Subject: Indoor airship with its own dock

Hello,

We fit out exhibition halls, and a research institute has asked us for a helium airship that carries a small radio payload over its visitors. With it go a stand to dock on and, on that stand, a motorised camera mount that films the ship in flight. We expect to order 12 sets a year.

The airship carries 0.5 kg and flies at 1 m/s for 30 minutes on a charge. If power or radio fails it must sink gently, never rise. It may come home up to 40 mm off its mark and must still dock. Docked, it has to stay moored with the power off, with its battery or payload taken out, and in draughts of 1 m/s.

The floor space is 5.5 by 2.8 m and the lighting hangs at 4.2 m; the docked ship must fit inside that. Everything goes up in a goods lift that takes no rigid piece over 3 m, and the set may weigh 170 kg. Visitors will lean on the stand: 200 N sideways at 2 m height must not tip it. There is no mains there, so it runs on 48 V for four hours.

Our camera weighs 3 kg with its lens. The body is 190 long, 170 wide and 165 mm high, the lens adds 170 mm, and it has two 1/4-20 screws 36 mm apart underneath. It must turn round without end, look 75° up and down, bank the picture 25° either way, and follow at 60°/s. One stop button to EN ISO 13850 has to stop the mount and the airship within a second.

We can pay 20,000 euros a set, without camera and payload. A small machine and sheet-metal workshop will build it. It has two fitters, and at this volume it won't pay for moulds or dies.

Kind regards

# The design

**What the gas has to lift**

The hull comes first, because everything that flies is paid for in helium. My budget is 1.83 kg for the envelope, 0.25 for fins with their thrusters, 0.30 for keel and gondola, 0.35 for main drives, 0.32 for boards and leads, 0.19 for the battery and 0.5 for payload: about 3.75 kg. Balloon helium lifts 0.95 kg/m³, so 3.83 m³ lifts 3.64 kg. The missing 110 g is deliberate: without power the ship sinks.

That volume gives a hull 3,555 long, 1,610 wide and 1,230 high. At nine tenths of that length it would lift 2.65 kg, while envelope and equipment alone weigh 2.9. A round hull of the same length and volume would be 1,430 high. It would fit under the lights, but I'd rather keep those 200 mm for the ship to rise in.

The skin is coated nylon of 125 g/m². About 13.7 m² weighs 1.7 kg. At 400 Pa, and a radius of 0.8² / 0.61 = 1.05 m across the back, it carries 0.42 N/mm. Four long gores and two end caps are stretched over pads and joined with laps of 9 mm or more. The tail cap goes in last, because the welding bar for the long seams needs the open tail.

**Steering at walking pace**

At 1 m/s the air's pressure is 0.6 Pa. A rudder as large as a whole upright fin, 0.12 m², would give 0.07 N, and nothing at hover. So the fins are fixed, and each upright one has a reversible 102 mm propeller in a 130 mm opening, good for 1.9 N. There is no belly fin: it would hang lower than the docking pegs and meet the floor first. The fins are 4 mm foam, laser cut, with 4 mm carbon tubes let in and cord stays.

For climb and cruise I compare separate lifting and driving propellers with one tilting pair. The weight is much the same, but the tilting pair needs two fewer motor controllers and fused outlets, and can point its full thrust up or ahead. Each side gives 4.3 N from a 127 mm propeller in a printed guard, with 6.5 mm round the blade tips.

The tilt shaft is a 7075 tube, 10 mm outside with a 1.1 mm wall. Thrust acts 396 mm outside the outer bearing: 4.3 × 396 = 1,700 N·mm, or 28 MPa. The two bearings, some 60 mm apart, see about 30 N. The pod is nearly balanced, some 60 g within 20 mm of the shaft's axis, and asks about 0.01 N·m, so the 55 g metal-geared servo, 0.83 N·m at stall, has ample torque. It carries no bending, because the shaft lines it up in 0.6 mm of room before its screws are tightened.

Two 8 mm aluminium keel tubes, 36 g each, run back from the gondola frame and carry the equipment plate and payload tray. The tray slides 35 mm either way for trim. Frame, clips, pegs and guards are sintered PA12: at 12 sets no mould pays, and printing puts bearing seats, servo mounts and keel sockets into one piece.

**Coming home 40 mm off**

A nose mast is the usual mooring, but a 3.5 m ship swinging round it needs a 7 m circle. I have 5.5 by 2.8 m. So the ship comes down from above, on two pegs 375 mm apart that enter 110 mm funnels. A 3 mm tip inside a 110 mm mouth allows 53 mm of error. The 45° cone is steep enough for a ship that presses down with only 1.1 N: a peg would stick at a friction of 1, and PA12 on PA12 has about half that at most.

A spring-shut solenoid bolt stands in each peg's neck, so mooring needs no power. With battery and payload both out, the ship pulls up with 0.69 − 0.11 = 0.58 kg, or 5.7 N. The missing weight hung some 470 mm behind the aft peg, so the aft bolt holds about 16 N, while the fore peg is pressed into its seat. The ship's own weight can't be trusted to push the bolts aside, so the computer holds them open for docking.

**A stand that goes in the lift**

A welded frame would measure 3.8 m from corner to corner of its long side and not go in the lift, and the same sections in steel would weigh nearly three times as much. I use stock slotted aluminium profile, screwed together: posts 90 square, rails 90 by 180. The longest piece is 2,700 mm. Screw heads slide down the posts' slots and are tightened through key holes. Of the four cross tubes one carries the deck, together with an end rail, and two carry the camera mount.

**Following the ship**

The mount hangs under two cross tubes. On top it would be in the way: its axis lies only 255 mm ahead of the docked ship's nose, and its arm sweeps 510 mm round it.

About 20 kg turns in pan, at some 0.3 m: 2 kg·m². Reaching 60°/s in one second takes 2.1 N·m. Geared servos would be cheaper, but half a degree of backlash moves the picture 44 mm at 5 m. I choose frameless motors of 2.4 N·m, 6.7 peak, driving directly. The same housing, base and shaft serve pan, roll, tilt and the idle side of tilt, so the shop sets up once for four joints. Roll and tilt must be balanced: 10 mm of offset on the 8 kg that tilts costs 0.8 N·m. The camera therefore slides 10 mm either way along its lens, which trims tilt. Height and roll have no such adjustment; camera and video link only stand off centre, against the tilt motor's weight, and the offset that remains has to be worked out. The pan bearings see some 25 N·m over 21 mm, 1.2 kN against a static rating of 10 kN.

The arms are bent rectangular tube with the leads inside, and a slip ring gives endless pan. Cradle, deck, hanger and control box are cut and folded 5052 sheet.

**Stopping a ship that has no wire to it**

Two force-guided relays in series feed the mount, the latches and the enable line of the flight radio. The button drops them; the receiver then loses its link and stops propellers and tilt servos within 0.5 s. A welded relay blocks the reset.

On the ship, each motor controller has its own fuse behind an arming key. Motor leads follow the tilt shafts with a slack loop for ±90°, and the tail harness runs over the hull through glued eyes. On the stand, leads leave the control box through glands.

**Putting it together**

Stand first, then deck with control box and pedestals, then the mount, whose joints are built on the bench. The gondola is built complete and joined to the hull by cords and 4 mm foam pads, glued on both faces; to take it off for service, the pads are cut through and renewed. One cross screw frees a tilt shaft; the servo then needs only its own screws out. Last, the shot pouches are filled until the ship is 110 g heavy, and the tray is slid until the hull hovers level.

**Against the brief**

- Payload 0.5 kg: not shown yet. The mass budget only just comes out, with no shot left to take out. To be weighed; any excess must come off envelope or gondola.
- 1 m/s: drag is about 0.6 × 1.5 × 0.3 = 0.3 N against 8.6 N. Met by sum.
- 30 minutes: 24 Wh at an estimated 35 W is 40 minutes. To be tested.
- Sinks without power: met, 110 g heavy, if the trim is checked after each topping up with helium. It comes down at about √(1.1 / (0.6 × 4.5)) = 0.6 m/s, also when the radio fails and the receiver stops the propellers. Whether that is gentle enough with 3 mm peg tips foremost is to be tested.
- 40 mm off: met, 53 mm. The 13 to spare take up 4° of heading error; whether the autopilot keeps within that is to be tested.
- Moored without power, battery or payload: met, with 16 N on the aft bolt. Pulling off centre, that puts 4 MPa in the peg's 6 mm neck, and PA12 bears some 45.
- 1 m/s draught: about 2 N on the hull's side, 13 MPa in the pegs' necks by sum. To be tested.
- Space: 4.92 by 2.44 m and 3.68 m high. Met.
- Longest rigid piece 2.7 m: met. Set 149 kg by estimate, without brakes and panels: missed with them, since 26 kg of panels alone make it 175. The stand must lose that excess and the brakes' weight elsewhere.
- Leaning: 200 N × 2 m = 400 N·m against about 980 that hold it down. Met.
- 48 V: met. Four hours: 720 Wh at roughly 100 W gives seven, and four would leave 80 W to hold the brakes open. To be tested.
- Camera: endless pan and ±30° roll: met. Tilt turns ±90°. The view 75° down is met, as no part of mount or stand lies under the lens, but the view 75° up is missed: beyond about 65° the lens looks into the mount's own arm and hanger, and lower down the stand's rails and tubes cross the view in places. A question for the buyer: should the mount stand on its pan joint instead? That takes arm and hanger out of the view up, but puts the arm in the steep view down, and the mount then needs a support below the tubes. 60°/s: drives set for 90, to be tested.
- Stop within a second: missed. The ship's drives are off within 0.5 s, though it drifts on. The mount loses its power at once but has no brakes, and stopping its pan from 60°/s in a second would take 2.1 N·m, far more than the bearings' drag. Each driven joint needs a spring-closed brake, which makes it longer and heavier, so that roll must be balanced afresh; at the 90°/s the drives allow, the pan's must give over 2 × 1.57 = 3.1 N·m. Whether drives off is stop enough for the drifting ship is for the buyer to say. Conformity to EN ISO 13850 is to be tested.
- Price: not costed. Stock profile, printed pieces, model-aircraft drives and one joint used four times serve it. Before release the whole parts list, brakes, relays and panels included, must be priced against the 20,000 euros.

Weak spots remain. The thrusters sit 820 mm ahead of the centre of buoyancy, so a 2 N lift-off, 0.9 N more than the spare weight, raises the nose about 4°, while a peg in its throat has only 2.4° of play; a gentle start must prove that it doesn't bind. The relays carry 8.3 A at the mount's peak, against 8 A continuous and 15 A peak; whether they break it at 48 V DC is to be tested. They must give way to force-guided relays that are each rated to break this peak and the brakes' current at 48 V DC, perhaps on a larger board. A plain relay fits the same holes, so the type must be inspected. The mount's arms aren't fenced. Fixed clear panels on the posts must keep visitors out of their sweep, which with the controller reaches 554 mm from the pan axis. So the mount hangs in the stand's middle: 170 mm to one side, the sweep would reach 724 mm, just past the posts' centre line. In the middle it leaves 121 mm to the posts' inner faces, and the roll joint's brake, which will push it further out, has to fit in that. Round all four sides and only as high as the sweep, the panels take 8.1 × 0.9 m of 3 mm polycarbonate: at 3.6 kg/m² that is 26 kg, more than the 21 kg left. Their place and height have to be worked out, and the camera's picture through them is to be tested.

The model that follows has no brakes, stronger relays or panels yet, nor a lighter stand. These hold up its release, and so do the pricing and the buyer's two answers.

design.py (build123d, millimetres) builds the pieces and their assembly, and ends with product, the parts list, where each made piece names the folder of its shop programs. Its other words: bodies: what moves as one, the first standing still; joins: how the copies of a body hold; joints: a tree, each at 0 in the pose drawn; cables: drawn only; order: each copy with the way it comes from, and how far; show: about six seconds of the product at work; beside: lies by the product; yearly: how many are made in a year; spec: the ratings, loads, sizes and flows of such a product; drives: what moves each axis; tools: tool points with their payload; balances: it walks, flies, swims or balances. Part 1 of 4:

FILE: design.py
"""Indoor helium airship on its docking stand, with the stand's tracking gimbal. x points to the nose, y to port."""

import functools
import math

from build123d import *


UP = (Align.CENTER, Align.CENTER, Align.MIN)
DOWN = (Align.CENTER, Align.CENTER, Align.MAX)
X, Y, Z = Vector(1, 0, 0), Vector(0, 1, 0), Vector(0, 0, 1)
SIDES = (-1, 1)  # starboard, port
PITCH = {2: 0.4, 2.5: 0.45, 3: 0.5, 4: 0.7, 5: 0.8, 6: 1, 8: 1.25, 10: 1.5, 12: 1.75}
INSERTS = {3: 5.7, 8: 12.7, 10: 12.7}  # lengths of the heat-set inserts in sintered pieces
CLEAR = {2: 2.2, 2.5: 2.7, 3: 3.4, 4: 4.5, 5: 5.5, 6: 6.6, 8: 9}

# Envelope: elliptic sections whose width, height and centre follow fair curves from tail to nose
TAIL_X, NOSE_X = -1985, 1570
HULL_WIDE = (1070, 840, 760, 730, 765)
HULL_HIGH = (745, 510, 575, 710, 685)
HULL_MID = (2738, 2974, 3028, 2982, 2900)
FILM = 0.25
BELLY_SEAM_Z, LAP, TRIM = 2575, 10, 1
BACK_SEAM_Z, CAP_SEAM_Y = 3400, 145
VALVE_AT, VALVE_BORE, VALVE_H, VALVE_FLANGE = (-1750, -109), 20, 14, 100
PATCH_D, PATCH_T = 80, 0.5
EYE_FOOT, EYE_OD, EYE_ID, EYE_WIDE, EYE_RISE = 18, 12, 8, 2.5, 6.5
STAY_X = (-1420, -985)
FLANK_ROW, BELLY_ROW, BACK_ROW = -2, -51, 72
BELLY_PATCH_X = (-1390, -1180, -930, -770, -545, -120, 120, 660)
TAIL_PATCH, BRIDLE_X = (-1875, -65), (-1655, -1310)
TETHER_KNOT, TETHER_END = (-1372, 0, 2165), (-1420, 0, 500)
WEIGHT_AT, WEIGHT_D, WEIGHT_H, WEIGHT_EYE, TETHER_SLACK = (-1430, 0), 130, 50, 40, 400  # on the floor, at the tether's end
HARNESS_EYES = ((-680, -80, 90), (-860, -62, -25), (-860, -25, 0), (-860, 12, 0), (-860, 50, -40), (-1130, 62, 90), (-1130, 100, 0))  # x, round the hull, turn

# Fins
FIN_T, FIN_GAP, FIN_CORNER, STAY_HOLE, STAY_INSET = 4, 10, 6, 3, 14
ROD_OD, ROD_ID, ROD_SLOT, EYELET_D, EYELET_SOCKET, EYELET_L = 4, 3, 3.8, 8, 7, 12  # carbon tubes, let into the foam under white tape
FIN_SPARS = {"top": (430, 415), "side": (585, 585)}  # aft and fore, each from a stay's eyelet into a foot
FIN_RIBS, RIB_ANGLE, RIB_OFFSET = (220, 250), 22, 6.5  # from spar to spar, under the thruster's upper and lower washer
TOP_FIN_Y, TOP_FIN_ROOT, TOP_FIN_TIP = 505, (-1430, -1058), ((-1575, 3634), (-1350, 3681))
SIDE_FIN_AT, SIDE_FIN_DROOP = (620, 2640), 12
SIDE_FIN_ROOT, SIDE_FIN_TIP = (-1414, -1014), ((-1497, 612), (-1307, 612))
FOOT_INSET, FOOT_LEAN, FOOT_L, FOOT_W, FOOT_T, FOOT_H, FOOT_CHEEK = 60, 30, 44, 36, 1.8, 32, 1.8
FOOT_SHIFT, PAD_T = 4, 4
THRUSTER_AT, THRUSTER_HOLE, SPAR_ANGLE, SPAR_REACH = (-1345, 3366), 130, 130, 92
SPAR_W, SPAR_T, SPAR_BACK, SPAR_RIB, SPAR_RIB_H, SPAR_SLEEVE = 8, 2, 14, 2, 10, 5
FIN_WASHER_D, FIN_WASHER_T = 16, 1

# Keel and what hangs on it
KEEL_D, KEEL_WALL, KEEL_Y, KEEL_Z, KEEL_FROM, KEEL_TO = 8, 0.5, 35, 2352, -540, 593
SOCKET_D, SOCKET_PLAY, SEAT_T, WEB_T, SADDLE_X = 11, 0.3, 1.5, 3.5, -365
SADDLE_BAR = (6, 10)
CLIP_T, CLIP_END, CLIP_LOW, CLIP_HIGH, CLIP_WAIST, CLIP_SCREW_Y, CLIP_SLIT = 10, 49, -5.5, 7.5, 2, 44, 1
PLATE_T, PLATE_W, PLATE_END = 1.5, 100, 10
PLATE_Z = KEEL_Z + CLIP_LOW - PLATE_T
DOCK_X, PLATE_X, TRAY_X = (120, 495), (270, 495), (-475, -185)  # the tray slides 35 either way, to trim
KEEL_EYES, KEEL_EYE_L, KEEL_EYE_Y, CORD_HOLE = {120: 255, -120: -60, -545: -340, -770: -530}, 8, 8, 2.5  # x of a patch: x of the eye that its cord starts from
PEG_D, PEG_L, PEG_TIP, PEG_CONE, PEG_COLLAR_D, PEG_COLLAR, PEG_HOLE = 11, 162, 3, 8, 20, 12, 10  # the pegs reach lower than all else on the keel
PEG_NECK, PEG_NECK_AT, PEG_NECK_L = 6, 10, 7  # from the tip; the latch's bolt stands in it
PEG_TOP = KEEL_Z + CLIP_LOW
BOARD_T, BOARD_HOLE, BOARD_SPACER = 1.6, 3.2, 5
POWER_BOARD_X, POWER_BOARD, POWER_HOLES = 327, (94, 58), (85, 49)
BATTERY_PLUG, XT60_PITCH, OUTLET_X, OUTLET_Y, XT30_PITCH = (-40, 0), 7.2, 37.5, (-13.5, -4.5, 4.5, 13.5), 5  # on the power board
SERVO_PLUGS, AUTOPILOT_PLUG, HEADER_PITCH = ((-32, 24), (-20, 24)), (2, 24), 2.54
KEY_PLUG = (-10, -18)
AUTOPILOT_X, AUTOPILOT, AUTOPILOT_HOLES = 408, 38, 30.5  # the 30.5 square of small flight boards
RANGER_X, RANGER = 455, (22, 20, 4)
LANDING_CAMERA_Y, LANDING_CAMERA = 21, (14, 14, 8)
LEAD_HOLE_X, LEAD_HOLE = 382, (10, 40)
ESC, ESC_X, ESC_Y, RECEIVER, RECEIVER_X = (28, 13, 5), (335, 452), 10, (18, 12, 4), 408
BATTERY_X, BATTERY = TRAY_X[1] - 65, (105, 34, 24)
BALLAST = (100, 26, BATTERY[2])
BATTERY_PACKED = (BATTERY[0], BATTERY[1] + 2 * BALLAST[1], BATTERY[2])  # a pouch of shot on each side, under the same strap
ROUTER_X, ROUTER = TRAY_X[0] + 85, (150, 76, 22)
STRAP_W, STRAP_T = 20, 1

# Thrust tilt; lengths along the shaft count from where the two shafts' axes meet
GONDOLA_X, GONDOLA_Z, DIHEDRAL, OUTREACH = 573, 2288, 13, 542
SERVO_AT, SERVO_L, SERVO_W, SERVO_AXIS, SERVO_DOWN, SERVO_UP = 33, 40.4, 20, 10.1, 26.7, 10  # standard servo
SERVO_EARS, SERVO_EAR_T, SERVO_HOLES, SERVO_HOLE, SERVO_WALL, SERVO_PILOT = 54.5, 2.5, (49.5, 10), 4.4, 8, 2.8
SERVO_FLOAT = 0.6  # all round the case: the shaft finds the servo's place before its screws are tightened
HORN_D, HORN_T, HORN_PCD, HORN_FACE, HORN_RECESS, HORN_PILOT = 21, 3, 16, 17.6, 6, 1.2  # disc horn on the 25-tooth spline; the coupling is centred in the recess for its screw
COUPLING_T, COUPLING_NECK, COUPLING_SPIGOT, COUPLING_PLAY, CROSS_AT = 3, 7.4, 18, 0.05, 10
JOURNAL_PLAY, JOURNAL_L, COLLAR_D, COLLAR_L, SEAT_PLAY = 0.04, 100, 11.6, 8, 0.02
SHAFT_WALL, SHAFT_SEAT_L = 1.1, 22
SHAFT_D, SHAFT_BORE, SHAFT_FROM = 10, 8, SERVO_AT + HORN_FACE + COUPLING_NECK
TILT_BEARING_OD, TILT_BEARING_W, TILT_FLANGE_D, TILT_FLANGE_T, TILT_WALLS, TILT_WALL_T, TILT_BOSS = 15, 4, 16.5, 0.8, (82, 142), 5, 21
BEAM_W, BEAM_H, BEAM_LOW, BEAM_WALL = 22, 16, 14, 1.6
GUARD_ID, GUARD_WALL, GUARD_FROM, GUARD_TO, GUARD_HUB, GUARD_HUB_T, MOTOR_BACK = 140, 1.2, 4, 28, 30, 3.5, 4
GUARD_SOCKET, GUARD_SPOKE, SHAFT_STOP, GUARD_CROSS = 13, 4, 18, 32
SHAFT_L = OUTREACH - SHAFT_STOP - SHAFT_FROM
MAIN_MOTOR = dict(d=27.9, base=25.6, stator=22, seat=17.2, seat_d=11, shaft=5, total=30.2, holes=(16, 19), screw=3, deep=3)
TAIL_MOTOR = dict(d=18.2, base=15.7, stator=14, seat=11.4, seat_d=7.5, shaft=1.5, total=16.4, holes=(9, 9), screw=2, deep=2.5)
MAIN_PROP = dict(d=127, pitch=114, blades=3, chord=14, hub=13, thick=6.5, bore=5.05)
TAIL_PROP = dict(d=102, pitch=61, blades=2, chord=11, hub=11, thick=4.2, bore=1.55)
TAIL_PROP_SCREWS, TAIL_PROP_THREAD = 5, 2

# Stand: profile with slot 10
POST, POST_TOP, POST_FOOT, STAND_L, STAND_W = 90, 2500, 40, 2790, 1440
POST_CAP = 4  # keeps the sawn ends from the envelope
RAIL_H, RAIL_TOP, RAIL_SLOT, RAIL_PORTS = 180, 1995, 32, (32, -50)
RAIL_Z = RAIL_TOP - RAIL_H / 2
PROFILE_WALL, PROFILE_R, SLOT_W, SLOT_LIP, SLOT_DEEP, SLOT_ROOM, SLOT_FLOOR = 2.2, 4, 10.2, 4.5, 13.5, 20, 12
KEY_HOLE, RAIL_THREAD, FOOT_THREAD = 8, 26, 44
END_RAIL_HOLE, END_RAIL_HOLE_Y, END_RAIL_HOLE_Z = 18, 550, -18
TUBE, TUBE_WALL, TUBE_R, TUBE_L, TUBE_X = 50, 2.5, 4, 2250, (420, 1630, 2020, 2535)
TUBE_TOP, TUBE_HOLES_Y, TUBE_ACCESS = RAIL_TOP + TUBE, (-260, -80, 80, 260), 16
TIE_W, TIE_T, PLUG_PRESS = 9, 2, 0.08
STATION_Z, STATION, STATION_BASE, STATION_WALL, STATION_HOLES, STATION_ENTRY = 1300, (68, 106, 64), 32, 2.5, 76, 17  # on a post at the gimbal's end
STOP_Y, RESET_Y = 20, -24

# Deck
THICK, THICK_R, THIN, THIN_R = 4, 6, 2, 2
DECK_FROM, DECK_STEP, DECK_TO, DECK_W, DECK_SCREW_Y = -22, 24, 640, 900, 280
DECK_TOP = TUBE_TOP + THICK
PEDESTAL_D, PEDESTAL_H, PEDESTAL_HOLE = 30, 216, 18
FUNNEL_D, FUNNEL_WALL, PEG_PLAY = 110, 2.5, 1  # its 45 degree cone takes in a peg that is 53 off
LATCH_D, LATCH_L, LATCH_THREAD, LATCH_NOSE, LATCH_SEAT, LATCH_BOSS, BOLT_D, BOLT_GAP, LATCH_STROKE = 20, 38, 10, 10, 24, 22, 5, 0.3, 5
BOX_AT, BOX_L, BOX_W, BOX_H, BOX_LIP = (225, -120), 340, 170, 155, 22
BOX_FEET, BOX_LID_SCREWS = (310, 110), (280, 146)
LAMP_AT, BUTTON_HOLE = (135, 110), 22.3  # 22 mm panel fittings
GLANDS, GLAND_D, GLAND_FLATS, GLAND_H = ((-1, 120, 30), (1, 120, 90), (1, -150, 110), (-1, -10, 80)), 20, 25, 27  # wall, x, z; M20 x 1.5 glands
STOP_BOARD_X, STOP_BOARD, STOP_HOLES, STANDOFF_H = -85, (110, 80), (100, 70), 8
TERMINALS = {"supply": (30, -33), "reset": (14, -33), "stop A": (1, -33), "stop B": (-12, -33), "lamp": (-25, -33), "computer": (38, 33), "gimbal": (25, 33), "latches": (10, 33), "signals": (-5, 33)}
TERMINAL_PITCH = 5.08
COMPUTER_X, COMPUTER, COMPUTER_HOLES = 65, (150, 104, 36), (138, 88)
VENTS, VENT_PITCH, VENT = 6, 12, (90, 4)
PACK_AT, PACK, PACK_HOLES = (205, 105), (250, 140, 185), (274, 100)
ANTENNA_X, ANTENNA_Y, ANTENNA_BASE, ANTENNA_H = 85, 245, 120, 225
DISCONNECT_AT, DISCONNECT, DISCONNECT_TONGUE = (420, -415), (120, 60, 56), (25, 28, 30)
DISCONNECT_HOLES = [(-DISCONNECT[0] / 4, s * 22) for s in SIDES]  # in the socket only, so that the plug pulls out

# Gimbal; its own origin is where the three axes cross, x along the lens
GIMBAL_AT, GIMBAL_PAN = ((TUBE_X[1] + TUBE_X[2]) / 2, 0, 1290), 19  # midway between the posts, which keeps its sweep inside them
PAN_FACE, ROLL_FACE, TILT_FACE = 520, -350, 282
ARM_WALL, ARM_R, ARM_ACCESS, DRIVER_ACCESS = 3, 4.5, 50, 10
PAN_ARM_W, PAN_ARM_T, PAN_ARM_BEND, PAN_ARM_OVER = 100, 50, 150, 70
ROLL_ARM_W, ROLL_ARM_T, ROLL_ARM_BEND, ROLL_ARM_OVER = 80, 40, 120, 60
CONTROLLER_Z, CONTROLLER, CONTROLLER_HOLES, CONTROLLER_FLOOR = 150, (110, 180, 36), 70, 5
CONTROLLER_SOCKETS = {"supply": (-40, 16), "roll": (40, 16), "camera": (-60, 28), "tilt": (60, 28)}  # on its top: across, and off the arm
SOCKET_OD, SOCKET_BORE, SOCKET_KEY, CONTROLLER_SOCKET_H, LEAD_PLUG_PIN, LEAD_PLUG_H, LEAD_PLUG_OUT, LEAD_PLUG_ARM = 9, 6, 0.8, 5, 6, 19, 15, 10  # keyed push-pull plugs, angled
SLEEVE_D, SLEEVE_WALL, SLEEVE_PLAY, CABLE_HOLE = 10, 2, 0.1, 24
RIVET_NUT_D, RIVET_NUT_HEAD, RIVET_NUT_L, RIVET_NUT_THREAD = 6, (9, 1), 10, 4.5  # M4, flat head
CRADLE_W, CRADLE_FLOOR, CRADLE_TOP, ROD_Z, ROD_D, ROD_THREAD = 110, -280, 230, 205, 20, 15
RISER_D, RISER_TOP, RISER_HOLES, CAMERA_PLATE = 14, 15, (84, 200), (110, 224)
CAMERA_BAR = (16, 20)  # two of them carry the camera plate from leg to leg
CAMERA_X, CAMERA, LENS_D, LENS_L, CAMERA_SCREWS = -35, (190, 170, 165), 120, 170, (-18, 18)  # 1/4-20 screws
CAMERA_Y, LINK_Y, LINK, LINK_HOLES = -30, -220, (105, 90, 200), 70  # camera and link stand off the middle, to balance the tilt motor
HANGER_T, HANGER_R, HANGER_W, HANGER_DIP, HANGER_OVER = 8, 12, 230, 300, 22

# Gimbal joint, along its axis from the rear face
JOINT_D, JOINT_H, BASE_T, BASE_SPIGOT = 106, 110, 6, 9
REAR_PCD, FRONT_PCD, BASE_PCD, DRIVER_PCD, HUB_PCD = 72, 54, 96, 66, 31
REAR_BORE, REAR_PILOT, PLUG_HOLE, PLUG_R, PILOT_D, PILOT_H, WAY_D = 47.5, 5, 11, 19, 30, 2.5, 22
STATOR_OD, STATOR_ID, STATOR_STACK, STATOR_TOP, WINDING, ROTOR_OD, ROTOR_ID, ROTOR_L = 85, 63, 23, 53, 5.5, 61.8, 51, 27
JOINT_BEARING, JOINT_BEARING_AT, HOUSING_WALL, HOUSING_END, NOSE_D = (40, 62, 12), (65, 86), 60, 100, 76
SNAP_RING_OD, SNAP_RING_ID, SNAP_RING_T, SNAP_GROOVE = 63.5, 58.5, 1.5, 1.65
FLANGE_D, FLANGE_T, SHAFT_END, SHOULDER_D, SEAT_PRESS = 70, 8, 50, 45, 0.02  # an m5 seat; the outer rings slip into H7
TURNED_PLAY = 0.06  # of a turned spigot or glued seat
HUB_REAR, HUB_WALL, HUB_ROOM, ENCODER_OD, ENCODER_ID, ENCODER_T = 24, 6, 38, 56, 44, 2
HUB_GAP, ENCODER_GAP = 0.4, 0.6  # the hub stands off the shaft's end, so that its screws clamp the inner rings
BASE_THREAD, HUB_THREAD = 12, 12
DRIVER_D, DRIVER_AT = 78, BASE_SPIGOT + BOARD_SPACER
DRIVER_SOCKET_H, PHASE_PLUG, PHASE_PLUG_R, PHASE_PLUG_TURN, PHASE_LEADS_TURN = 13, (9, 7, 6), 34, 280, 40  # the stator's leads lie 140 round the board to their plug
SLIP_RING_D, SLIP_RING_H, SLIP_RING_HOLES, SLIP_RING_EAR = 28, 40, 44, 2.5
SLIP_RING_SHAFT, SLIP_RING_BUSH_L, BUSH_SQUEEZE, SLIP_RING_WAY = 12, 8, 0.5, 14


def frame(origin, z, x=None):
    return Location(Plane(origin, x_dir=x, z_dir=z))


def way(place, direction):
    return (place * Pos(direction)).position - place.position


def spot(place, x=0, y=0, z=0):
    return (place * Pos(x, y, z)).position


def circle_of(pcd, count, start=0):
    turns = [math.radians(start + 360 * k / count) for k in range(count)]
    return [(pcd / 2 * math.cos(t), pcd / 2 * math.sin(t)) for t in turns]


def corners(length, width, x=0, y=0):
    return [(x + i * length / 2, y + j * width / 2) for i in SIDES for j in SIDES]


def lifted(points, z):
    return [(x, y, z) for x, y in points]


def cross_of(motor):
    a, b = motor["holes"]
    return [(a / 2, 0), (-a / 2, 0), (0, b / 2), (0, -b / 2)]


FLIP = Rot(180, 0, 0)
REAR_HOLES, FRONT_HOLES, HUB_HOLES = circle_of(REAR_PCD, 4, 45), circle_of(FRONT_PCD, 4, 45), circle_of(HUB_PCD, 4)
BASE_HOLES, DRIVER_HOLES = circle_of(BASE_PCD, 6, 30), circle_of(DRIVER_PCD, 3, 60)
SERVO_SCREWS = corners(*SERVO_HOLES, SERVO_AXIS - SERVO_L / 2)


# ---------------------------------------------------------------- Envelope


def fair(values, u):
    n = len(values) - 1
    return sum(v * math.comb(n, k) * u**k * (1 - u) ** (n - k) for k, v in enumerate(values))


def skin(direction):
    """The point of the hull that a point of the unit sphere is stretched to."""
    u = (1 + direction.X) / 2
    return Vector(TAIL_X + (NOSE_X - TAIL_X) * u, direction.Y * fair(HULL_WIDE, u), fair(HULL_MID, u) + direction.Z * fair(HULL_HIGH, u))


def outside(p):
    """Above zero outside the hull, below zero inside it."""
    u = (p.X - TAIL_X) / (NOSE_X - TAIL_X)
    return (p.Y / fair(HULL_WIDE, u)) ** 2 + ((p.Z - fair(HULL_MID, u)) / fair(HULL_HIGH, u)) ** 2 - 4 * u * (1 - u)


def normal(p):
    return Vector(*(outside(p + d) - outside(p - d) for d in (X, Y, Z))).normalized()


def pierce(inner, outer):
    """Where the line from a point inside the hull to one outside it passes the skin."""
    for _ in range(30):
        middle = (inner + outer) / 2
        inner, outer = (middle, outer) if outside(middle) < 0 else (inner, middle)
    return inner


def gore_under(p):
    if BELLY_SEAM_Z < p.Z < BACK_SEAM_Z:
        return "port" if p.Y > CAP_SEAM_Y else "starboard" if p.Y < -CAP_SEAM_Y else "nose" if p.X > 0 else "tail"
    return "belly" if p.Z < HULL_MID[0] else "back"


def on_hull(x, b):
    """A place on the film at x, b degrees up from the port side's widest line, with z along the normal."""
    along = 2 * (x - TAIL_X) / (NOSE_X - TAIL_X) - 1
    p = skin(X * along + Y.rotate(Axis.X, b) * math.sqrt(1 - along**2))
    n = normal(p)
    return frame(p + n * FILM * (gore_under(p) in ("port", "starboard")), n, X - n * n.X)


FAR = 5000
GORES = {"belly": -Z, "back": Z, "port": Y, "starboard": -Y, "nose": X, "tail": -X}  # the way that each faces


def panel(grid, layer):
    """A fair face through points of the hull, one film's thickness under the given layer."""
    return Face.make_surface_from_array_of_points([[p + normal(p) * FILM * (layer(p) - 1) for p in row] for row in grid], tol=0.005, min_deg=3, max_deg=5)


def dish_gore(name, spare):
    """The belly or the back: all of the hull beyond a level seam."""
    up, seam = GORES[name].Z, BELLY_SEAM_Z if name == "belly" else BACK_SEAM_Z
    grid = [[skin(Z.rotate(Axis.X, 7 * j).rotate(Axis.Y, 5.5 * i) * up) for i in range(-15, 16)] for j in range(-8, 9)]
    return (panel(grid, lambda p: -1) & Pos(0, 0, seam + up * (FAR / 2 - spare)) * Box(FAR, FAR, FAR)).face()


def band_gore(name, spare):
    """A flank or a cap, in level rows from seam to seam. The flanks lap over all the others; the caps' ends tuck under belly and back."""
    outward, low, high, grid = GORES[name], BELLY_SEAM_Z - spare, BACK_SEAM_Z + spare, []
    for k in range(25):
        z = (low + high) / 2 - (high - low) / 2 * math.sin(math.pi * (0.5 - k / 24) * 0.8) / math.sin(math.pi * 0.4)
        if outward.Y:
            ends = [pierce(Vector(0, outward.Y * (CAP_SEAM_Y - spare), z), Vector(s * FAR, outward.Y * (CAP_SEAM_Y - spare), z)) for s in SIDES]
            middle, reach = (ends[0] + ends[1]) / 2, (ends[1].X - ends[0].X) / 2
            rays = [(middle, X * reach * math.cos(math.pi * j / 40) + outward * reach / 3 * math.sin(math.pi * j / 40)) for j in range(41)]
        else:
            rays = [(Vector(0, (CAP_SEAM_Y + spare) * j / 3, z), outward) for j in range(-3, 4)]
        grid.append([pierce(start, start + ray.normalized() * FAR) for start, ray in rays])
    return panel(grid, lambda p: 0 if outward.Y else -1 - min(1, max(0, 1.3 - min(p.Z - low, high - p.Z) / 70)))


def gore_face(name, spare=LAP / 2):
    """A gore's inner face, reaching past its seams by spare."""
    under = (dish_gore if GORES[name].Z else band_gore)(name, spare)
    return Solid.thicken(under, FILM, normal_override=GORES[name]).faces().filter_by(GeomType.OFFSET)[0]


def film(name, *openings):
    face = gore_face(name)
    with BuildPart() as sheet:
        thicken(face.cut(*openings).face() if openings else face, amount=FILM, normal_override=GORES[name])
    return sheet.part


def make_belly_gore():
    return film("belly", on_hull(*VALVE_AT) * Cylinder(VALVE_BORE / 2, 20))


def make_back_gore():
    return film("back")


def end_cap(name):
    """A cap's ends are cut level."""
    with BuildPart() as gore:
        add(film(name))
        with Locations((0, 0, BELLY_SEAM_Z - LAP / 2 + TRIM)):
            Box(FAR, FAR, BACK_SEAM_Z - BELLY_SEAM_Z + LAP - 2 * TRIM, align=UP, mode=Mode.INTERSECT)
    return gore.part


def make_port_gore():
    return film("port")


def make_starboard_gore():
    return film("starboard")


def make_nose_cap():
    return end_cap("nose")


def make_tail_cap():
    return end_cap("tail")


def make_load_patch():
    with BuildPart() as patch:
        Cylinder(PATCH_D / 2, PATCH_T, align=UP)
    return patch.part


def make_eye():
    with BuildPart() as eye:
        Cylinder(EYE_FOOT / 2, 1, align=UP)
        with BuildSketch(Plane.XZ):
            with Locations((0, EYE_RISE)):
                Circle(EYE_OD / 2)
            Rectangle(EYE_OD, EYE_RISE, align=(Align.CENTER, Align.MIN))
            with Locations((0, EYE_RISE)):
                Circle(EYE_ID / 2, mode=Mode.SUBTRACT)
        extrude(amount=EYE_WIDE / 2, both=True)
    return eye.part


def make_fill_valve():
    with BuildPart() as valve:
        Cylinder(VALVE_FLANGE / 2, 1, align=UP)
        Cylinder(13, VALVE_H, align=UP)
        Hole(VALVE_BORE / 2)
    return valve.part


def make_valve_cap():
    with BuildPart() as cap:
        Cylinder(16, 3, align=UP)
        Cylinder(VALVE_BORE / 2, 9, align=DOWN)
        chamfer(cap.edges().sort_by(Axis.Z)[0], 0.8)
    return cap.part


def make_tether_weight():
    with BuildPart() as weight:
        Cylinder(WEIGHT_D / 2, WEIGHT_H, align=UP)
        fillet(weight.edges().filter_by(GeomType.CIRCLE), 6)
        with Locations(Pos(0, 0, WEIGHT_H + WEIGHT_EYE / 4) * Rot(90, 0, 0)):
            Torus(WEIGHT_EYE / 2, 4)
    return weight.part


# ---------------------------------------------------------------- Fins


def top_fin_plane(side):
    return Plane((0, side * TOP_FIN_Y, 0), x_dir=X, z_dir=-Y)


def side_fin_plane(side):
    droop = math.radians(SIDE_FIN_DROOP)
    span = Vector(0, side * math.cos(droop), -math.sin(droop))
    return Plane((0, side * SIDE_FIN_AT[0], SIDE_FIN_AT[1]), x_dir=X, z_dir=X.cross(span))


FINS = {  # plane, root from and to, tip corners, a span inside the hull and one outside it
    "top": (top_fin_plane, TOP_FIN_ROOT, TOP_FIN_TIP, (2950, 3700)),
    "side": (side_fin_plane, SIDE_FIN_ROOT, SIDE_FIN_TIP, (-300, 400)),
}


def fin_root(kind, side, x):
    """Where a fin's middle plane meets the hull at x, and the way square off the hull within that plane."""
    plane = FINS[kind][0](side)
    p = pierce(*(plane.from_local_coords((x, span)) for span in FINS[kind][3]))
    return p, (normal(p) - plane.z_dir * normal(p).dot(plane.z_dir)).normalized()


def stay_holes(kind):
    (x0, s0), (x1, s1) = FINS[kind][2]
    return [(x0 + 1.5 * STAY_INSET, s0 - STAY_INSET), (x1 - STAY_INSET / 2, s1 - STAY_INSET)]


def fin_spars(kind):
    """Each spar as (its place at the eyelet, with z toward its foot; its length), in the fin's plane."""
    plane, (aft, fore), _, _ = FINS[kind]
    feet = [plane(1).to_local_coords(p + span * FIN_GAP) for p, span in (fin_root(kind, 1, x) for x in (aft + FOOT_INSET, fore - FOOT_INSET))]
    return [(frame(Vector(hole), Vector(foot.X, foot.Y) - Vector(hole), Z), length) for hole, foot, length in zip(stay_holes(kind), feet, FIN_SPARS[kind])]


def fin_rods(kind):
    """The spars, and an upright fin's two ribs, as (the place of one end, length)."""
    spars = fin_spars(kind)
    rods, along = [(place * Pos(0, 0, EYELET_D / 2), length) for place, length in spars], X.rotate(Axis.Z, RIB_ANGLE)
    for s, length in zip((1, -1), FIN_RIBS if kind == "top" else ()):
        p = Vector(THRUSTER_AT) + (X.rotate(Axis.Z, SPAR_ANGLE) * SPAR_REACH + Z.cross(along) * RIB_OFFSET) * s
        meets = [(place.position - p).cross(way(place, Z)).Z / along.cross(way(place, Z)).Z for place, _ in spars]
        rods.append((frame(p + along * (sum(meets) - length) / 2, along, Z), length))
    return rods


def fin_sketch(kind):
    plane, (aft, fore), tip, _ = FINS[kind]
    root = [plane(1).to_local_coords(p + span * FIN_GAP) for p, span in (fin_root(kind, 1, x) for x in (aft, (aft + fore) / 2, fore))]
    with BuildSketch() as outline:
        with BuildLine():
            ThreePointArc(*[(p.X, p.Y) for p in root])
            Polyline((root[0].X, root[0].Y), *tip, (root[2].X, root[2].Y))
        make_face()
        fillet(outline.vertices().sort_by(Axis.Y)[-2:], FIN_CORNER)
        for place, _ in fin_spars(kind):
            with Locations(place.position):
                Circle(EYELET_D / 2, mode=Mode.SUBTRACT)
            with Locations(spot(place, z=EYELET_L / 2)):
                Rectangle(EYELET_L, EYELET_SOCKET, rotation=-X.get_signed_angle(way(place, Z)), mode=Mode.SUBTRACT)
        for place, length in fin_rods(kind):
            with Locations(spot(place, z=length / 2)):
                Rectangle(length + 2, ROD_SLOT, rotation=-X.get_signed_angle(way(place, Z)), mode=Mode.SUBTRACT)
    return outline.sketch


def make_fin_rod(length):
    return make_ring(ROD_ID, ROD_OD, length)


def make_stay_eyelet():
    """It fills the foam's thickness, along x, and its socket is glued over the end of a spar."""
    with BuildPart() as eyelet:
        with BuildSketch(Plane.YZ):
            Circle(EYELET_D / 2)
            Rectangle(EYELET_SOCKET, EYELET_L, align=(Align.CENTER, Align.MIN))
            Circle(STAY_HOLE / 2, mode=Mode.SUBTRACT)
        extrude(amount=FIN_T / 2, both=True)
        with Locations((0, 0, EYELET_L)):
            Cylinder(EYELET_SOCKET / 2 - 0.2, EYELET_L - STAY_HOLE + 0.5, align=DOWN)
            Cylinder(ROD_OD / 2 + 0.1, EYELET_L - EYELET_D / 2, align=DOWN, mode=Mode.SUBTRACT)
    return eyelet.part


def make_top_fin():
    with BuildPart() as fin:
        extrude(fin_sketch("top"), amount=FIN_T / 2, both=True)
        with Locations((*THRUSTER_AT, 0)):
            Cylinder(THRUSTER_HOLE / 2, FIN_T, mode=Mode.SUBTRACT)
            with PolarLocations(SPAR_REACH, 2, SPAR_ANGLE):
                Cylinder(SPAR_SLEEVE / 2 + 0.1, FIN_T, mode=Mode.SUBTRACT)
    return fin.part


def make_side_fin():
    with BuildPart() as fin:
        extrude(fin_sketch("side"), amount=FIN_T / 2, both=True)
    return fin.part


def foot_place(kind, side, x):
    p, span = fin_root(kind, side, x)
    across = FINS[kind][0](side).z_dir
    across *= math.copysign(1, across.dot(normal(p)))
    lean = math.radians(FOOT_LEAN)
    z, y = span * math.cos(lean) + across * math.sin(lean), span * math.sin(lean) - across * math.cos(lean)
    return frame(p, z, y.cross(z))


def make_fin_foot():
    with BuildPart() as foot:
        with BuildSketch(Plane.XY.rotated((-FOOT_LEAN, 0, 0))):
            Rectangle(FOOT_L - 6, FIN_T + 0.1 + 2 * FOOT_CHEEK)
        extrude(amount=FOOT_H)
        split(bisect_by=Plane.XY.offset(PAD_T), keep=Keep.TOP)
        with BuildSketch(Plane.XY.offset(PAD_T)):
            with Locations((0, FOOT_SHIFT)):
                RectangleRounded(FOOT_L, FOOT_W, 5)
        extrude(amount=FOOT_T)
        with BuildSketch(Plane.XY.rotated((-FOOT_LEAN, 0, 0)).offset(FIN_GAP - 1.5)):
            Rectangle(FOOT_L, FIN_T + 0.1)
        extrude(amount=FOOT_H, mode=Mode.SUBTRACT)
    return foot.part


def make_pad():
    with BuildPart() as pad:
        with BuildSketch():
            RectangleRounded(FOOT_L, FOOT_W, 5)
        extrude(amount=PAD_T)
    return pad.part


def make_thruster_spar():
    """z = 0 is the fin's middle plane."""
    hub = TAIL_MOTOR["base"] / 2 + 1
    with BuildPart() as spar:
        with BuildSketch(Plane.XY.offset(-SPAR_BACK)):
            SlotCenterToCenter(2 * SPAR_REACH, SPAR_W)
            Circle(hub)
            Circle(2, mode=Mode.SUBTRACT)
            with Locations(*cross_of(TAIL_MOTOR)):
                Circle(CLEAR[2] / 2, mode=Mode.SUBTRACT)
        extrude(amount=-SPAR_T)
        with BuildSketch(Plane.XZ):
            with Locations((0, -SPAR_BACK - SPAR_T)):
                Polygon((-SPAR_REACH, 0), (-hub, -SPAR_RIB_H), (hub, -SPAR_RIB_H), (SPAR_REACH, 0), align=None)
        extrude(amount=SPAR_RIB / 2, both=True)
        with Locations((0, 0, -SPAR_BACK - SPAR_T)):  # the rib parts into a ring round the motor's screws
            Cylinder(hub, SPAR_RIB_H, align=DOWN)
            Cylinder(hub - SPAR_RIB, SPAR_RIB_H, align=DOWN, mode=Mode.SUBTRACT)
        with Locations(*[(s * SPAR_REACH, 0, -FIN_T / 2) for s in SIDES]):
            Cylinder(SPAR_W / 2 - 1, SPAR_BACK - FIN_T / 2, align=DOWN)
            Cylinder(FIN_WASHER_D / 2, 1.2, align=DOWN)
            Cylinder(SPAR_SLEEVE / 2, FIN_T, align=UP)  # the screw clamps on this, not on the foam
            Cylinder(0.9, 20, mode=Mode.SUBTRACT)
    return spar.part


def make_fin_washer():
    with BuildPart() as washer:
        Cylinder(FIN_WASHER_D / 2, FIN_WASHER_T, align=UP)
        Hole(1.2)
    return washer.part


# ---------------------------------------------------------------- Motors and propellers, bought


def make_motor_base(m):
    with BuildPart() as base:
        Cylinder(m["base"] / 2, m["deep"] + 0.6, align=UP)
        chamfer(base.edges().sort_by(Axis.Z)[0], 0.5)
        Cylinder(m["d"] / 7, m["seat"] * 0.7, align=UP)
        Hole(m["shaft"] / 3 + 0.05)
        with Locations(*cross_of(m)):
            Cylinder(m["screw"] / 2, m["deep"], align=UP, mode=Mode.SUBTRACT)
    return base.part


def make_motor_windings(m):
    with BuildPart() as windings:
        with BuildSketch(Plane.XY.offset(m["deep"] + 1.2)):
            Circle(m["stator"] / 2)
            Circle(m["d"] / 7, mode=Mode.SUBTRACT)
            with PolarLocations(m["stator"] / 2, 12):
                Rectangle(m["stator"] / 3, 0.8, mode=Mode.SUBTRACT)
        extrude(amount=m["seat"] * 0.7 - m["deep"] - 1.2)
    return windings.part


def make_motor_bell(m):
    low, top = m["deep"] + 1.2, m["seat"] - 1.2
    with BuildPart() as bell:
        with Locations((0, 0, low)):
            Cylinder(m["d"] / 2, top - low, align=UP)
            chamfer(bell.edges().sort_by(Axis.Z)[-1], 1)
            Cylinder(m["stator"] / 2 + 0.3, top - low - 1.6, align=UP, mode=Mode.SUBTRACT)
        with Locations((0, 0, top)):
            with PolarLocations(m["stator"] * 0.39, 6):
                Cylinder(m["stator"] * 0.1, 4, mode=Mode.SUBTRACT)
            Cylinder(m["seat_d"] / 2, 1.2, align=UP)
            Cylinder(m["shaft"] / 2, m["total"] - top, align=UP)
            Cylinder(m["shaft"] / 3, top - 0.3, align=DOWN)
        if m is TAIL_MOTOR:
            with Locations(*[(s * TAIL_PROP_SCREWS / 2, 0, m["seat"]) for s in SIDES]):
                Cylinder(1, TAIL_PROP_THREAD + 0.4, align=DOWN, mode=Mode.SUBTRACT)
    return bell.part


def make_propeller(p, hand=1):
    with BuildPart() as blade:
        for r, share in ((p["hub"] / 2 - 1.5, 0.45), (p["d"] * 0.14, 0.8), (p["d"] * 0.28, 1), (p["d"] * 0.42, 0.8), (p["d"] / 2, 0.3)):
            chord = p["chord"] * share
            twist = min(math.atan(p["pitch"] / (2 * math.pi * r)), math.asin(min(1, (p["thick"] - 0.6) / chord)), 0.7)
            with BuildSketch(Plane((r, 0, p["thick"] / 2), x_dir=(0, math.cos(twist), hand * math.sin(twist)), z_dir=X)):
                Ellipse(chord / 2, 0.6)
        loft(ruled=True)
    with BuildPart() as propeller:
        Cylinder(p["hub"] / 2, p["thick"], align=UP)
        with PolarLocations(0, p["blades"]):
            add(blade.part)
        Cylinder(p["bore"] / 2, p["thick"], align=UP, mode=Mode.SUBTRACT)
        if p is TAIL_PROP:
            with Locations(*[(s * TAIL_PROP_SCREWS / 2, 0) for s in SIDES]):
                Cylinder(CLEAR[2] / 2, p["thick"], align=UP, mode=Mode.SUBTRACT)
    return propeller.part


# ---------------------------------------------------------------- Gondola


def shaft_plane(side):
    """z runs outward along a tilt shaft from the gondola's origin; y is up on the starboard side."""
    return Plane((0, 0, 0), x_dir=X, z_dir=(0, side * math.cos(math.radians(DIHEDRAL)), math.sin(math.radians(DIHEDRAL))))


def belly_seat(x, side):
    """The underside of a pad on the belly, above a keel tube."""
    p = pierce(Vector(x, side * KEEL_Y, HULL_MID[2]), Vector(x, side * KEEL_Y, KEEL_Z))
    n = normal(p)
    return frame(p + n * (PAD_T - 0.3), -n, Y - n * n.Y)


def keel_hanger(x, origin):
    """The starboard socket of the keel at x, with the web and seat that carry it from the belly."""
    seat, centre = Pos(-origin) * belly_seat(x, -1), Vector(x, -KEEL_Y, KEEL_Z) - origin
    with BuildPart() as hanger:
        with Locations(centre):
            Box(FOOT_W - 8, WEB_T, 40, align=UP)
            Box(WEB_T, SOCKET_D, 40, align=UP)
        split(bisect_by=Plane(seat).offset(-SEAT_T / 2), keep=Keep.BOTTOM)
        with BuildSketch(Plane(seat)):
            RectangleRounded(FOOT_L, FOOT_W, 5)
        extrude(amount=-SEAT_T)
        with Locations(frame(centre, X)):
            Cylinder(SOCKET_D / 2, FOOT_W)
    return hanger.part


def make_gondola_frame():
    origin, along = Vector(GONDOLA_X, 0, GONDOLA_Z), shaft_plane(-1)
    end, keel = TILT_WALLS[1] + TILT_WALL_T, Vector(0, -KEEL_Y, KEEL_Z - GONDOLA_Z)
    with BuildPart() as gondola:
        with BuildSketch(along.offset(-10)):
            with Locations((0, BEAM_LOW + BEAM_H / 2)):
                RectangleRounded(BEAM_W, BEAM_H, 2)
        extrude(amount=end + 10)
        with BuildSketch(along.offset(SERVO_AT)):
            with Locations((SERVO_AXIS - SERVO_L / 2, -SERVO_W / 2)):
                Rectangle(SERVO_EARS + 4, SERVO_W + 7, align=(Align.CENTER, Align.MIN))
                Rectangle(SERVO_L + 2 * SERVO_FLOAT, SERVO_W + SERVO_FLOAT, align=(Align.CENTER, Align.MIN), mode=Mode.SUBTRACT)
            with Locations(*SERVO_SCREWS):
                Circle(SERVO_PILOT / 2, mode=Mode.SUBTRACT)
        extrude(amount=-SERVO_WALL)
        for z in TILT_WALLS:
            with BuildSketch(along.offset(z)):
                Circle(TILT_BOSS / 2)
                Rectangle(BEAM_W - 4, BEAM_LOW + 1, align=(Align.CENTER, Align.MIN))
                Circle((TILT_BEARING_OD + SEAT_PLAY) / 2, mode=Mode.SUBTRACT)
            extrude(amount=TILT_WALL_T)
        with Locations(keel):
            Box(BEAM_W - 6, 2 * WEB_T, keel.Z - BEAM_LOW - BEAM_H, align=DOWN)
        add(keel_hanger(GONDOLA_X, origin))
        with Locations(frame(keel, X)):
            Cylinder((KEEL_D + SOCKET_PLAY) / 2, FOOT_W, mode=Mode.SUBTRACT)
        with BuildSketch(along.offset(-10)):
            with Locations((0, BEAM_LOW + BEAM_H / 2)):
                Rectangle(BEAM_W - 2 * BEAM_WALL, BEAM_H - 2 * BEAM_WALL)
        extrude(amount=end + 10, mode=Mode.SUBTRACT)
        with Locations(Location(along) * Pos(0, BEAM_LOW + BEAM_H, end - 6) * Rot(90, 0, 0)):
            Cylinder(1.5, 6, mode=Mode.SUBTRACT)  # for a suspension cord
        split(bisect_by=Plane.XZ, keep=Keep.TOP)
        mirror(about=Plane.XZ)
    return gondola.part


def make_saddle():
    with BuildPart() as saddle:
        add(keel_hanger(SADDLE_X, Vector(SADDLE_X, 0, KEEL_Z)))
        with Locations((0, -KEEL_Y / 2, 0)):
            Box(SADDLE_BAR[0], KEEL_Y, SADDLE_BAR[1])
        with Locations(frame((0, -KEEL_Y, 0), X)):
            Cylinder((KEEL_D + SOCKET_PLAY) / 2, FOOT_W, mode=Mode.SUBTRACT)
        mirror(about=Plane.XZ)
    return saddle.part


def make_keel_tube():
    with BuildPart() as tube:
        Cylinder(KEEL_D / 2, KEEL_TO - KEEL_FROM, align=UP)
        Hole(KEEL_D / 2 - KEEL_WALL)
    return tube.part


def make_keel_clip():
    with BuildPart() as clip:
        with BuildSketch(Plane.YZ):
            with Locations((0, (CLIP_LOW + CLIP_HIGH) / 2)):
                RectangleRounded(2 * CLIP_END, CLIP_HIGH - CLIP_LOW, 1)
            with Locations((0, CLIP_WAIST + 5)):
                RectangleRounded(2 * (KEEL_Y - 7), 10, 3, mode=Mode.SUBTRACT)
            with Locations(*[(s * KEEL_Y, 0) for s in SIDES]):
                Circle((KEEL_D + SOCKET_PLAY) / 2, mode=Mode.SUBTRACT)
            with Locations(*[(s * CLIP_SCREW_Y, 0) for s in SIDES]):
                Rectangle(2 * (CLIP_SCREW_Y - KEEL_Y), CLIP_SLIT, mode=Mode.SUBTRACT)
        extrude(amount=CLIP_T / 2, both=True)
        Hole(CLEAR[3] / 2)
        with Locations(*[(0, s * CLIP_SCREW_Y) for s in SIDES]):
            Cylinder(1.3, -CLIP_LOW, align=DOWN, mode=Mode.SUBTRACT)
            Cylinder(0.9, CLIP_HIGH, align=UP, mode=Mode.SUBTRACT)
    return clip.part


def make_keel_eye():
    """Glued on a keel tube, which runs along z; a suspension cord is tied through its lug."""
    with BuildPart() as collar:
        Cylinder(SOCKET_D / 2, KEEL_EYE_L)
        with BuildSketch(Plane.XY):
            with Locations((KEEL_EYE_Y / 2, 0)):
                SlotCenterToCenter(KEEL_EYE_Y, CORD_HOLE + 3.5)
            with Locations((KEEL_EYE_Y, 0)):
                Circle(CORD_HOLE / 2, mode=Mode.SUBTRACT)
        extrude(amount=1.5, both=True)
        Hole((KEEL_D + SOCKET_PLAY) / 2)
    return collar.part


def keel_plate(clips):
    """A plate under two keel clips, in the airship's x and y."""
    with BuildSketch() as plate:
        with Locations((sum(clips) / 2, 0)):
            RectangleRounded(clips[1] - clips[0] + 2 * PLATE_END, PLATE_W, 4)
        with Locations(*[(x, s * CLIP_SCREW_Y) for x in clips for s in SIDES]):
            Circle(1.3, mode=Mode.SUBTRACT)
    return plate.sketch


BOARD_SCREWS = corners(*POWER_HOLES, POWER_BOARD_X) + corners(AUTOPILOT_HOLES, AUTOPILOT_HOLES, AUTOPILOT_X)


def make_equipment_plate():
    with BuildPart() as plate:
        with BuildSketch():
            add(keel_plate(PLATE_X))
            with Locations(*BOARD_SCREWS):
                Circle(CLEAR[3] / 2, mode=Mode.SUBTRACT)
            with Locations((DOCK_X[1] + PLATE_END / 2, 0)):
                SlotCenterToCenter(PLATE_END, PEG_COLLAR_D + 1, mode=Mode.SUBTRACT)
            with Locations((LEAD_HOLE_X, 0)):
                RectangleRounded(*LEAD_HOLE, 4, mode=Mode.SUBTRACT)
            with Locations(*[(sum(PLATE_X) / 2, s * (CLIP_SCREW_Y - 5)) for s in SIDES]):
                SlotOverall(PLATE_X[1] - PLATE_X[0] - 30, 12, mode=Mode.SUBTRACT)
        extrude(amount=PLATE_T)
    return plate.part


def make_payload_tray():
    with BuildPart() as tray:
        with BuildSketch():
            add(keel_plate(TRAY_X))
            for x, (_, wide, _) in ((BATTERY_X, BATTERY_PACKED), (ROUTER_X, ROUTER)):
                with Locations(*[(x, s * (wide + STRAP_T) / 2) for s in SIDES]):
                    SlotCenterToCenter(STRAP_W, STRAP_T + 2, mode=Mode.SUBTRACT)
            with Locations(*[(ROUTER_X + s * 42, 0) for s in SIDES]):
                RectangleRounded(52, 60, 8, mode=Mode.SUBTRACT)
            with Locations(*[(BATTERY_X + s * 34, 0) for s in SIDES]):
                RectangleRounded(30, 60, 8, mode=Mode.SUBTRACT)
        extrude(amount=PLATE_T)
    return tray.part


def turned(*profile):
    """A solid of revolution about z through (radius, z) points."""
    with BuildPart() as part:
        with BuildSketch(Plane.XZ):
            with BuildLine():
                Polyline(*profile, close=True)
            make_face()
        revolve(axis=Axis.Z)
    return part.part


def tapped(d, depth):
    """The room of a blind tapped hole whose mouth is at z = 0."""
    with BuildPart() as hole:
        Cylinder(d / 2, depth, align=DOWN)
        Cylinder((d - PITCH[d]) / 2, depth + 3 * PITCH[d], align=DOWN)
    return hole.part


def insert_room(d, depth):
    """The room of a heat-set insert whose mouth is at z = 0."""
    with BuildPart() as hole:
        Cylinder((d + 1) / 2, depth, align=DOWN)
    return hole.part


def make_insert(d):
    return turned((d / 2, 0), ((d + 1) / 2, 0), ((d + 1) / 2, -INSERTS[d]), (d / 2, -INSERTS[d]))


def make_docking_peg():
    """Its tip is at z = 0."""
    r, neck = PEG_D / 2, PEG_NECK / 2
    with BuildPart() as peg:
        add(turned((0, 0), (PEG_TIP / 2, 0), (r, PEG_CONE), (r, PEG_NECK_AT), (neck, PEG_NECK_AT), (neck, PEG_NECK_AT + PEG_NECK_L), (r, PEG_NECK_AT + PEG_NECK_L + r - neck),
                   (r, PEG_L - PEG_COLLAR), (PEG_COLLAR_D / 2, PEG_L - 2), (PEG_COLLAR_D / 2, PEG_L), (0, PEG_L)))
        with Locations((0, 0, PEG_L)):
            add(insert_room(3, PEG_HOLE), mode=Mode.SUBTRACT)
    return peg.part


COUPLING_END, SPIGOT_R = COUPLING_NECK + COUPLING_SPIGOT, (SHAFT_BORE - COUPLING_PLAY) / 2
COUPLING_PROFILE = [(SPIGOT_R - 0.5, COUPLING_END), (SPIGOT_R, COUPLING_END - 0.5), (SPIGOT_R, COUPLING_NECK),
                    (SHAFT_D / 2, COUPLING_NECK), (SHAFT_D / 2, COUPLING_T), (HORN_D / 2, COUPLING_T), (HORN_D / 2, 0)]
COUPLING_PILOT = [((HORN_RECESS - COUPLING_PLAY) / 2 - 0.3, -HORN_PILOT), ((HORN_RECESS - COUPLING_PLAY) / 2, 0.3 - HORN_PILOT), ((HORN_RECESS - COUPLING_PLAY) / 2, 0)]
HORN_SCREWS = circle_of(HORN_PCD, 2)


def make_coupling():
    with BuildPart() as coupling:
        add(turned((0, COUPLING_END), *COUPLING_PROFILE, *COUPLING_PILOT[::-1], (0, -HORN_PILOT)))
        with Locations(*HORN_SCREWS):
            Hole(CLEAR[2.5] / 2)
        with Locations(frame((0, 0, COUPLING_NECK + CROSS_AT), Y)):
            Hole(CLEAR[2] / 2)
    return coupling.part


SHAFT_HOLES = (CROSS_AT, SHAFT_L + SHAFT_STOP - GUARD_CROSS)


def make_tilt_shaft():
    with BuildPart() as shaft:
        Cylinder((SHAFT_D - JOURNAL_PLAY) / 2, JOURNAL_L, align=UP)
        with Locations((0, 0, JOURNAL_L)):
            Cylinder(SHAFT_D / 2, SHAFT_L - JOURNAL_L, align=UP)
        Hole(SHAFT_D / 2 - SHAFT_WALL)
        Cylinder(SHAFT_BORE / 2, SHAFT_SEAT_L, align=UP, mode=Mode.SUBTRACT)  # reamed for the coupling
        with Locations(*[frame((0, 0, z), Y) for z in SHAFT_HOLES]):
            Hole(CLEAR[2] / 2, SHAFT_D)
    return shaft.part


def make_shaft_collar():
    return make_ring(SHAFT_D, COLLAR_D, COLLAR_L)

def make_guard():
    """z is the motor's axis; the tilt shaft comes in along x."""
    r, plate = GUARD_ID / 2, -MOTOR_BACK - GUARD_HUB_T
    with BuildPart() as guard:
        with BuildSketch(Plane.XZ):
            with Locations((r, GUARD_FROM)):
                Rectangle(GUARD_WALL, GUARD_TO - GUARD_FROM, align=(Align.MIN, Align.MIN))
            with Locations((r + 1.2, GUARD_FROM), (r + 1.2, GUARD_TO)):
                Circle(1.4)
        revolve(axis=Axis.Z)
        for turn in (90, 180, 270):
            with BuildSketch(Plane.XZ.rotated((0, 0, turn))):
                Polygon((10, plate), (GUARD_HUB / 2, plate), (r + 0.8, GUARD_FROM), (r + 0.8, GUARD_FROM + 5), (GUARD_HUB / 2, -MOTOR_BACK), (10, -MOTOR_BACK), align=None)
            extrude(amount=GUARD_SPOKE / 2, both=True)
        with Locations((0, 0, plate)):
            Cylinder(GUARD_HUB / 2, GUARD_HUB_T, align=UP)
            Box(GUARD_CROSS, GUARD_SOCKET - 2, GUARD_HUB_T, align=(Align.MIN, Align.CENTER, Align.MIN))
        with BuildSketch(Plane.YZ.offset(SHAFT_STOP - 2.5)):
            RectangleRounded(GUARD_SOCKET, GUARD_SOCKET, 3)
        extrude(amount=GUARD_CROSS - SHAFT_STOP + 10)
        with Locations(frame((r + 1, 0, 0), X)):
            Cylinder(GUARD_SOCKET / 2, 10)
        with Locations(frame((SHAFT_STOP, 0, 0), X)):
            Cylinder((SHAFT_D + SOCKET_PLAY) / 2, r, align=UP, mode=Mode.SUBTRACT)
        with Locations(frame((GUARD_CROSS, 0, 0), Y)):
            Cylinder(CLEAR[2] / 2, GUARD_SOCKET, mode=Mode.SUBTRACT)
        with Locations(Pos(0, 0, plate) * Rot(0, 0, 45)):
            Cylinder(3.5, GUARD_HUB_T, align=UP, mode=Mode.SUBTRACT)
            with Locations(*cross_of(MAIN_MOTOR)):
                Cylinder(CLEAR[3] / 2, GUARD_HUB_T, align=UP, mode=Mode.SUBTRACT)
    return guard.part


def make_servo_case():
    with BuildPart() as case:
        with BuildSketch(Plane.XY.offset(-SERVO_DOWN)):
            with Locations((SERVO_AXIS - SERVO_L / 2, 0)):
                RectangleRounded(SERVO_L, SERVO_W, 1.5)
        extrude(amount=SERVO_DOWN + SERVO_UP)
        with BuildSketch():
            with Locations((SERVO_AXIS - SERVO_L / 2, 0)):
                RectangleRounded(SERVO_EARS, SERVO_W - 1, 1.5)
            with Locations(*SERVO_SCREWS):
                Circle(SERVO_HOLE / 2, mode=Mode.SUBTRACT)
        extrude(amount=SERVO_EAR_T)
        with Locations((0, 0, SERVO_UP)):
            Cylinder(6.5, 1.6, align=UP)
            Cylinder(3, 12, mode=Mode.SUBTRACT)
    return case.part


def make_servo_output():
    with BuildPart() as output:
        with Locations((0, 0, HORN_FACE)):
            Cylinder(HORN_D / 2, HORN_T, align=DOWN)
            Cylinder(4.5, 5.9, align=DOWN)
            Cylinder(2.95, HORN_FACE - SERVO_UP + 5.9, align=DOWN)
            Cylinder(HORN_RECESS / 2, HORN_PILOT + 0.5, align=DOWN, mode=Mode.SUBTRACT)
            with Locations(*HORN_SCREWS):
                Cylinder(1.25, HORN_T, align=DOWN, mode=Mode.SUBTRACT)
    return output.part


def make_ring(bore, outer, width):
    with BuildPart() as ring:
        Cylinder(outer / 2, width, align=UP)
        Hole(bore / 2)
    return ring.part


def make_tilt_bearing_outer():
    with BuildPart() as ring:
        with Locations((0, 0, TILT_FLANGE_T)):
            Cylinder(TILT_BEARING_OD / 2, TILT_BEARING_W, align=DOWN)
            Cylinder(TILT_FLANGE_D / 2, TILT_FLANGE_T, align=DOWN)
        Hole(5.9)
    return ring.part


def make_board(size, holes):
    with BuildPart() as board:
        with BuildSketch():
            RectangleRounded(*size, 3)
            with Locations(*corners(*holes)):
                Circle(BOARD_HOLE / 2, mode=Mode.SUBTRACT)
        extrude(amount=BOARD_T)
    return board.part


def make_power_board():
    return make_board(POWER_BOARD, POWER_HOLES)


def make_autopilot():
    with BuildPart() as autopilot:
        add(make_board((AUTOPILOT, AUTOPILOT), (AUTOPILOT_HOLES, AUTOPILOT_HOLES)))
        with Locations((0, 0, BOARD_T)):
            Box(12, 12, 1.5, align=UP)
            with PolarLocations(AUTOPILOT / 2 - 3.5, 4):
                Box(5, 16, 4, align=UP)  # sockets
    return autopilot.part


def make_block(size, radius):
    """A cased or shrink-wrapped unit."""
    with BuildPart() as block:
        Box(*size, align=UP)
        fillet(block.edges().filter_by(Axis.X), radius)
    return block.part


def make_ranger():
    with BuildPart() as ranger:
        Box(*RANGER, align=UP)
        Cylinder(8, 15, align=UP)
        with Locations((0, 0, 15)):
            Cylinder(6.8, 2, mode=Mode.SUBTRACT)
    return ranger.part


def make_landing_camera():
    with BuildPart() as camera:
        Box(*LANDING_CAMERA, align=UP)
        Cylinder(4, LANDING_CAMERA[2] + 6, align=UP)
    return camera.part


def make_strap(size):
    """Round a unit and through the tray that it lies on, which is below z = 0."""
    with BuildPart() as strap:
        with BuildSketch(Plane.YZ):
            with Locations((0, (size[2] - PLATE_T) / 2)):
                RectangleRounded(size[1] + 2 * STRAP_T, size[2] + PLATE_T + 2 * STRAP_T, STRAP_T)
                Rectangle(size[1], size[2] + PLATE_T, mode=Mode.SUBTRACT)
        extrude(amount=STRAP_W / 2, both=True)
    return strap.part


# ---------------------------------------------------------------- Stand


def t_slot(grow=0):
    """A slot 10 whose mouth is at the origin and which runs in toward -y; grown, it is the wall round the slot."""
    half = [(SLOT_W / 2 + 1, 0), (SLOT_W / 2, -1), (SLOT_W / 2, -SLOT_LIP), (SLOT_ROOM / 2, -SLOT_LIP)] if not grow else [(SLOT_ROOM / 2 + grow, 0)]
    half += [(SLOT_ROOM / 2 + grow, -SLOT_DEEP + 4 - grow * 0.4), (SLOT_FLOOR / 2 + grow * 0.4, -SLOT_DEEP - grow)]
    with BuildSketch() as slot:
        Polygon(*half[::-1], *[(-x, y) for x, y in half], align=None)
    return slot.sketch


@functools.cache
def post_section():
    mouths = [Rot(0, 0, turn) * Pos(0, POST / 2) for turn in (0, 90, 180, 270)]
    with BuildSketch() as section:
        RectangleRounded(POST, POST, PROFILE_R)
        RectangleRounded(POST - 2 * PROFILE_WALL, POST - 2 * PROFILE_WALL, PROFILE_R - PROFILE_WALL, mode=Mode.SUBTRACT)
        for turn in (45, -45):
            Rectangle((POST - 2 * PROFILE_WALL) * math.sqrt(2), PROFILE_WALL, rotation=turn)
        Circle(9)
        Circle((12 - PITCH[12]) / 2, mode=Mode.SUBTRACT)
        with Locations(*mouths):
            add(t_slot(PROFILE_WALL))
            add(t_slot(), mode=Mode.SUBTRACT)
    return section.sketch


@functools.cache
def rail_section():
    mouths = [Pos(0, RAIL_H / 2)] + [Pos(s * POST / 2, RAIL_SLOT) * Rot(0, 0, -s * 90) for s in SIDES]
    with BuildSketch() as section:
        RectangleRounded(POST, RAIL_H, PROFILE_R)
        RectangleRounded(POST - 2 * PROFILE_WALL, RAIL_H - 2 * PROFILE_WALL, PROFILE_R - PROFILE_WALL, mode=Mode.SUBTRACT)
        with Locations(*[(0, y) for y in RAIL_PORTS]):
            Rectangle(POST, PROFILE_WALL)
            Circle(8)
            Circle((10 - PITCH[10]) / 2, mode=Mode.SUBTRACT)
        with Locations(*mouths):
            add(t_slot(PROFILE_WALL))
            add(t_slot(), mode=Mode.SUBTRACT)
    return section.sketch


POST_L, LONG_RAIL_L, END_RAIL_L = POST_TOP - POST_CAP - POST_FOOT, STAND_L - POST, STAND_W - POST
KEY_HOLES = [(RAIL_Z - POST_FOOT + z, along) for z in RAIL_PORTS for along in (X, Y)]


def make_post():
    with BuildPart() as post:
        extrude(post_section(), amount=POST_L)
        Cylinder(6, FOOT_THREAD, align=UP, mode=Mode.SUBTRACT)
        with Locations(*[frame((0, 0, z), along) for z, along in KEY_HOLES]):
            Cylinder(KEY_HOLE / 2, POST, mode=Mode.SUBTRACT)
    return post.part


def make_post_cap():
    with BuildPart() as cap:
        with BuildSketch():
            RectangleRounded(POST, POST, PROFILE_R)
        extrude(amount=POST_CAP)
        fillet(cap.faces().sort_by(Axis.Z)[-1].edges(), POST_CAP - 1)
        Cylinder((12 - PITCH[12] + PLUG_PRESS) / 2, 14, align=DOWN)
        chamfer(cap.faces().sort_by(Axis.Z)[0].edges(), 1)
    return cap.part


def rail(length):
    with BuildPart() as profile:
        extrude(rail_section(), amount=length / 2, both=True)
        with Locations(*[(0, y, s * (length - RAIL_THREAD) / 2) for y in RAIL_PORTS for s in SIDES]):
            Cylinder(5, RAIL_THREAD, mode=Mode.SUBTRACT)
    return profile.part


def make_long_rail():
    return rail(LONG_RAIL_L)


def make_end_rail():
    with BuildPart() as end:
        add(rail(END_RAIL_L))
        with Locations(*[frame((POST / 2, END_RAIL_HOLE_Z, s * END_RAIL_HOLE_Y), X) for s in SIDES]):
            Cylinder(END_RAIL_HOLE / 2, 4 * PROFILE_WALL, mode=Mode.SUBTRACT)
    return end.part


def tube_section(w, h, wall, radius):
    with BuildSketch() as section:
        RectangleRounded(w, h, radius)
        RectangleRounded(w - 2 * wall, h - 2 * wall, radius - wall, mode=Mode.SUBTRACT)
    return section.sketch
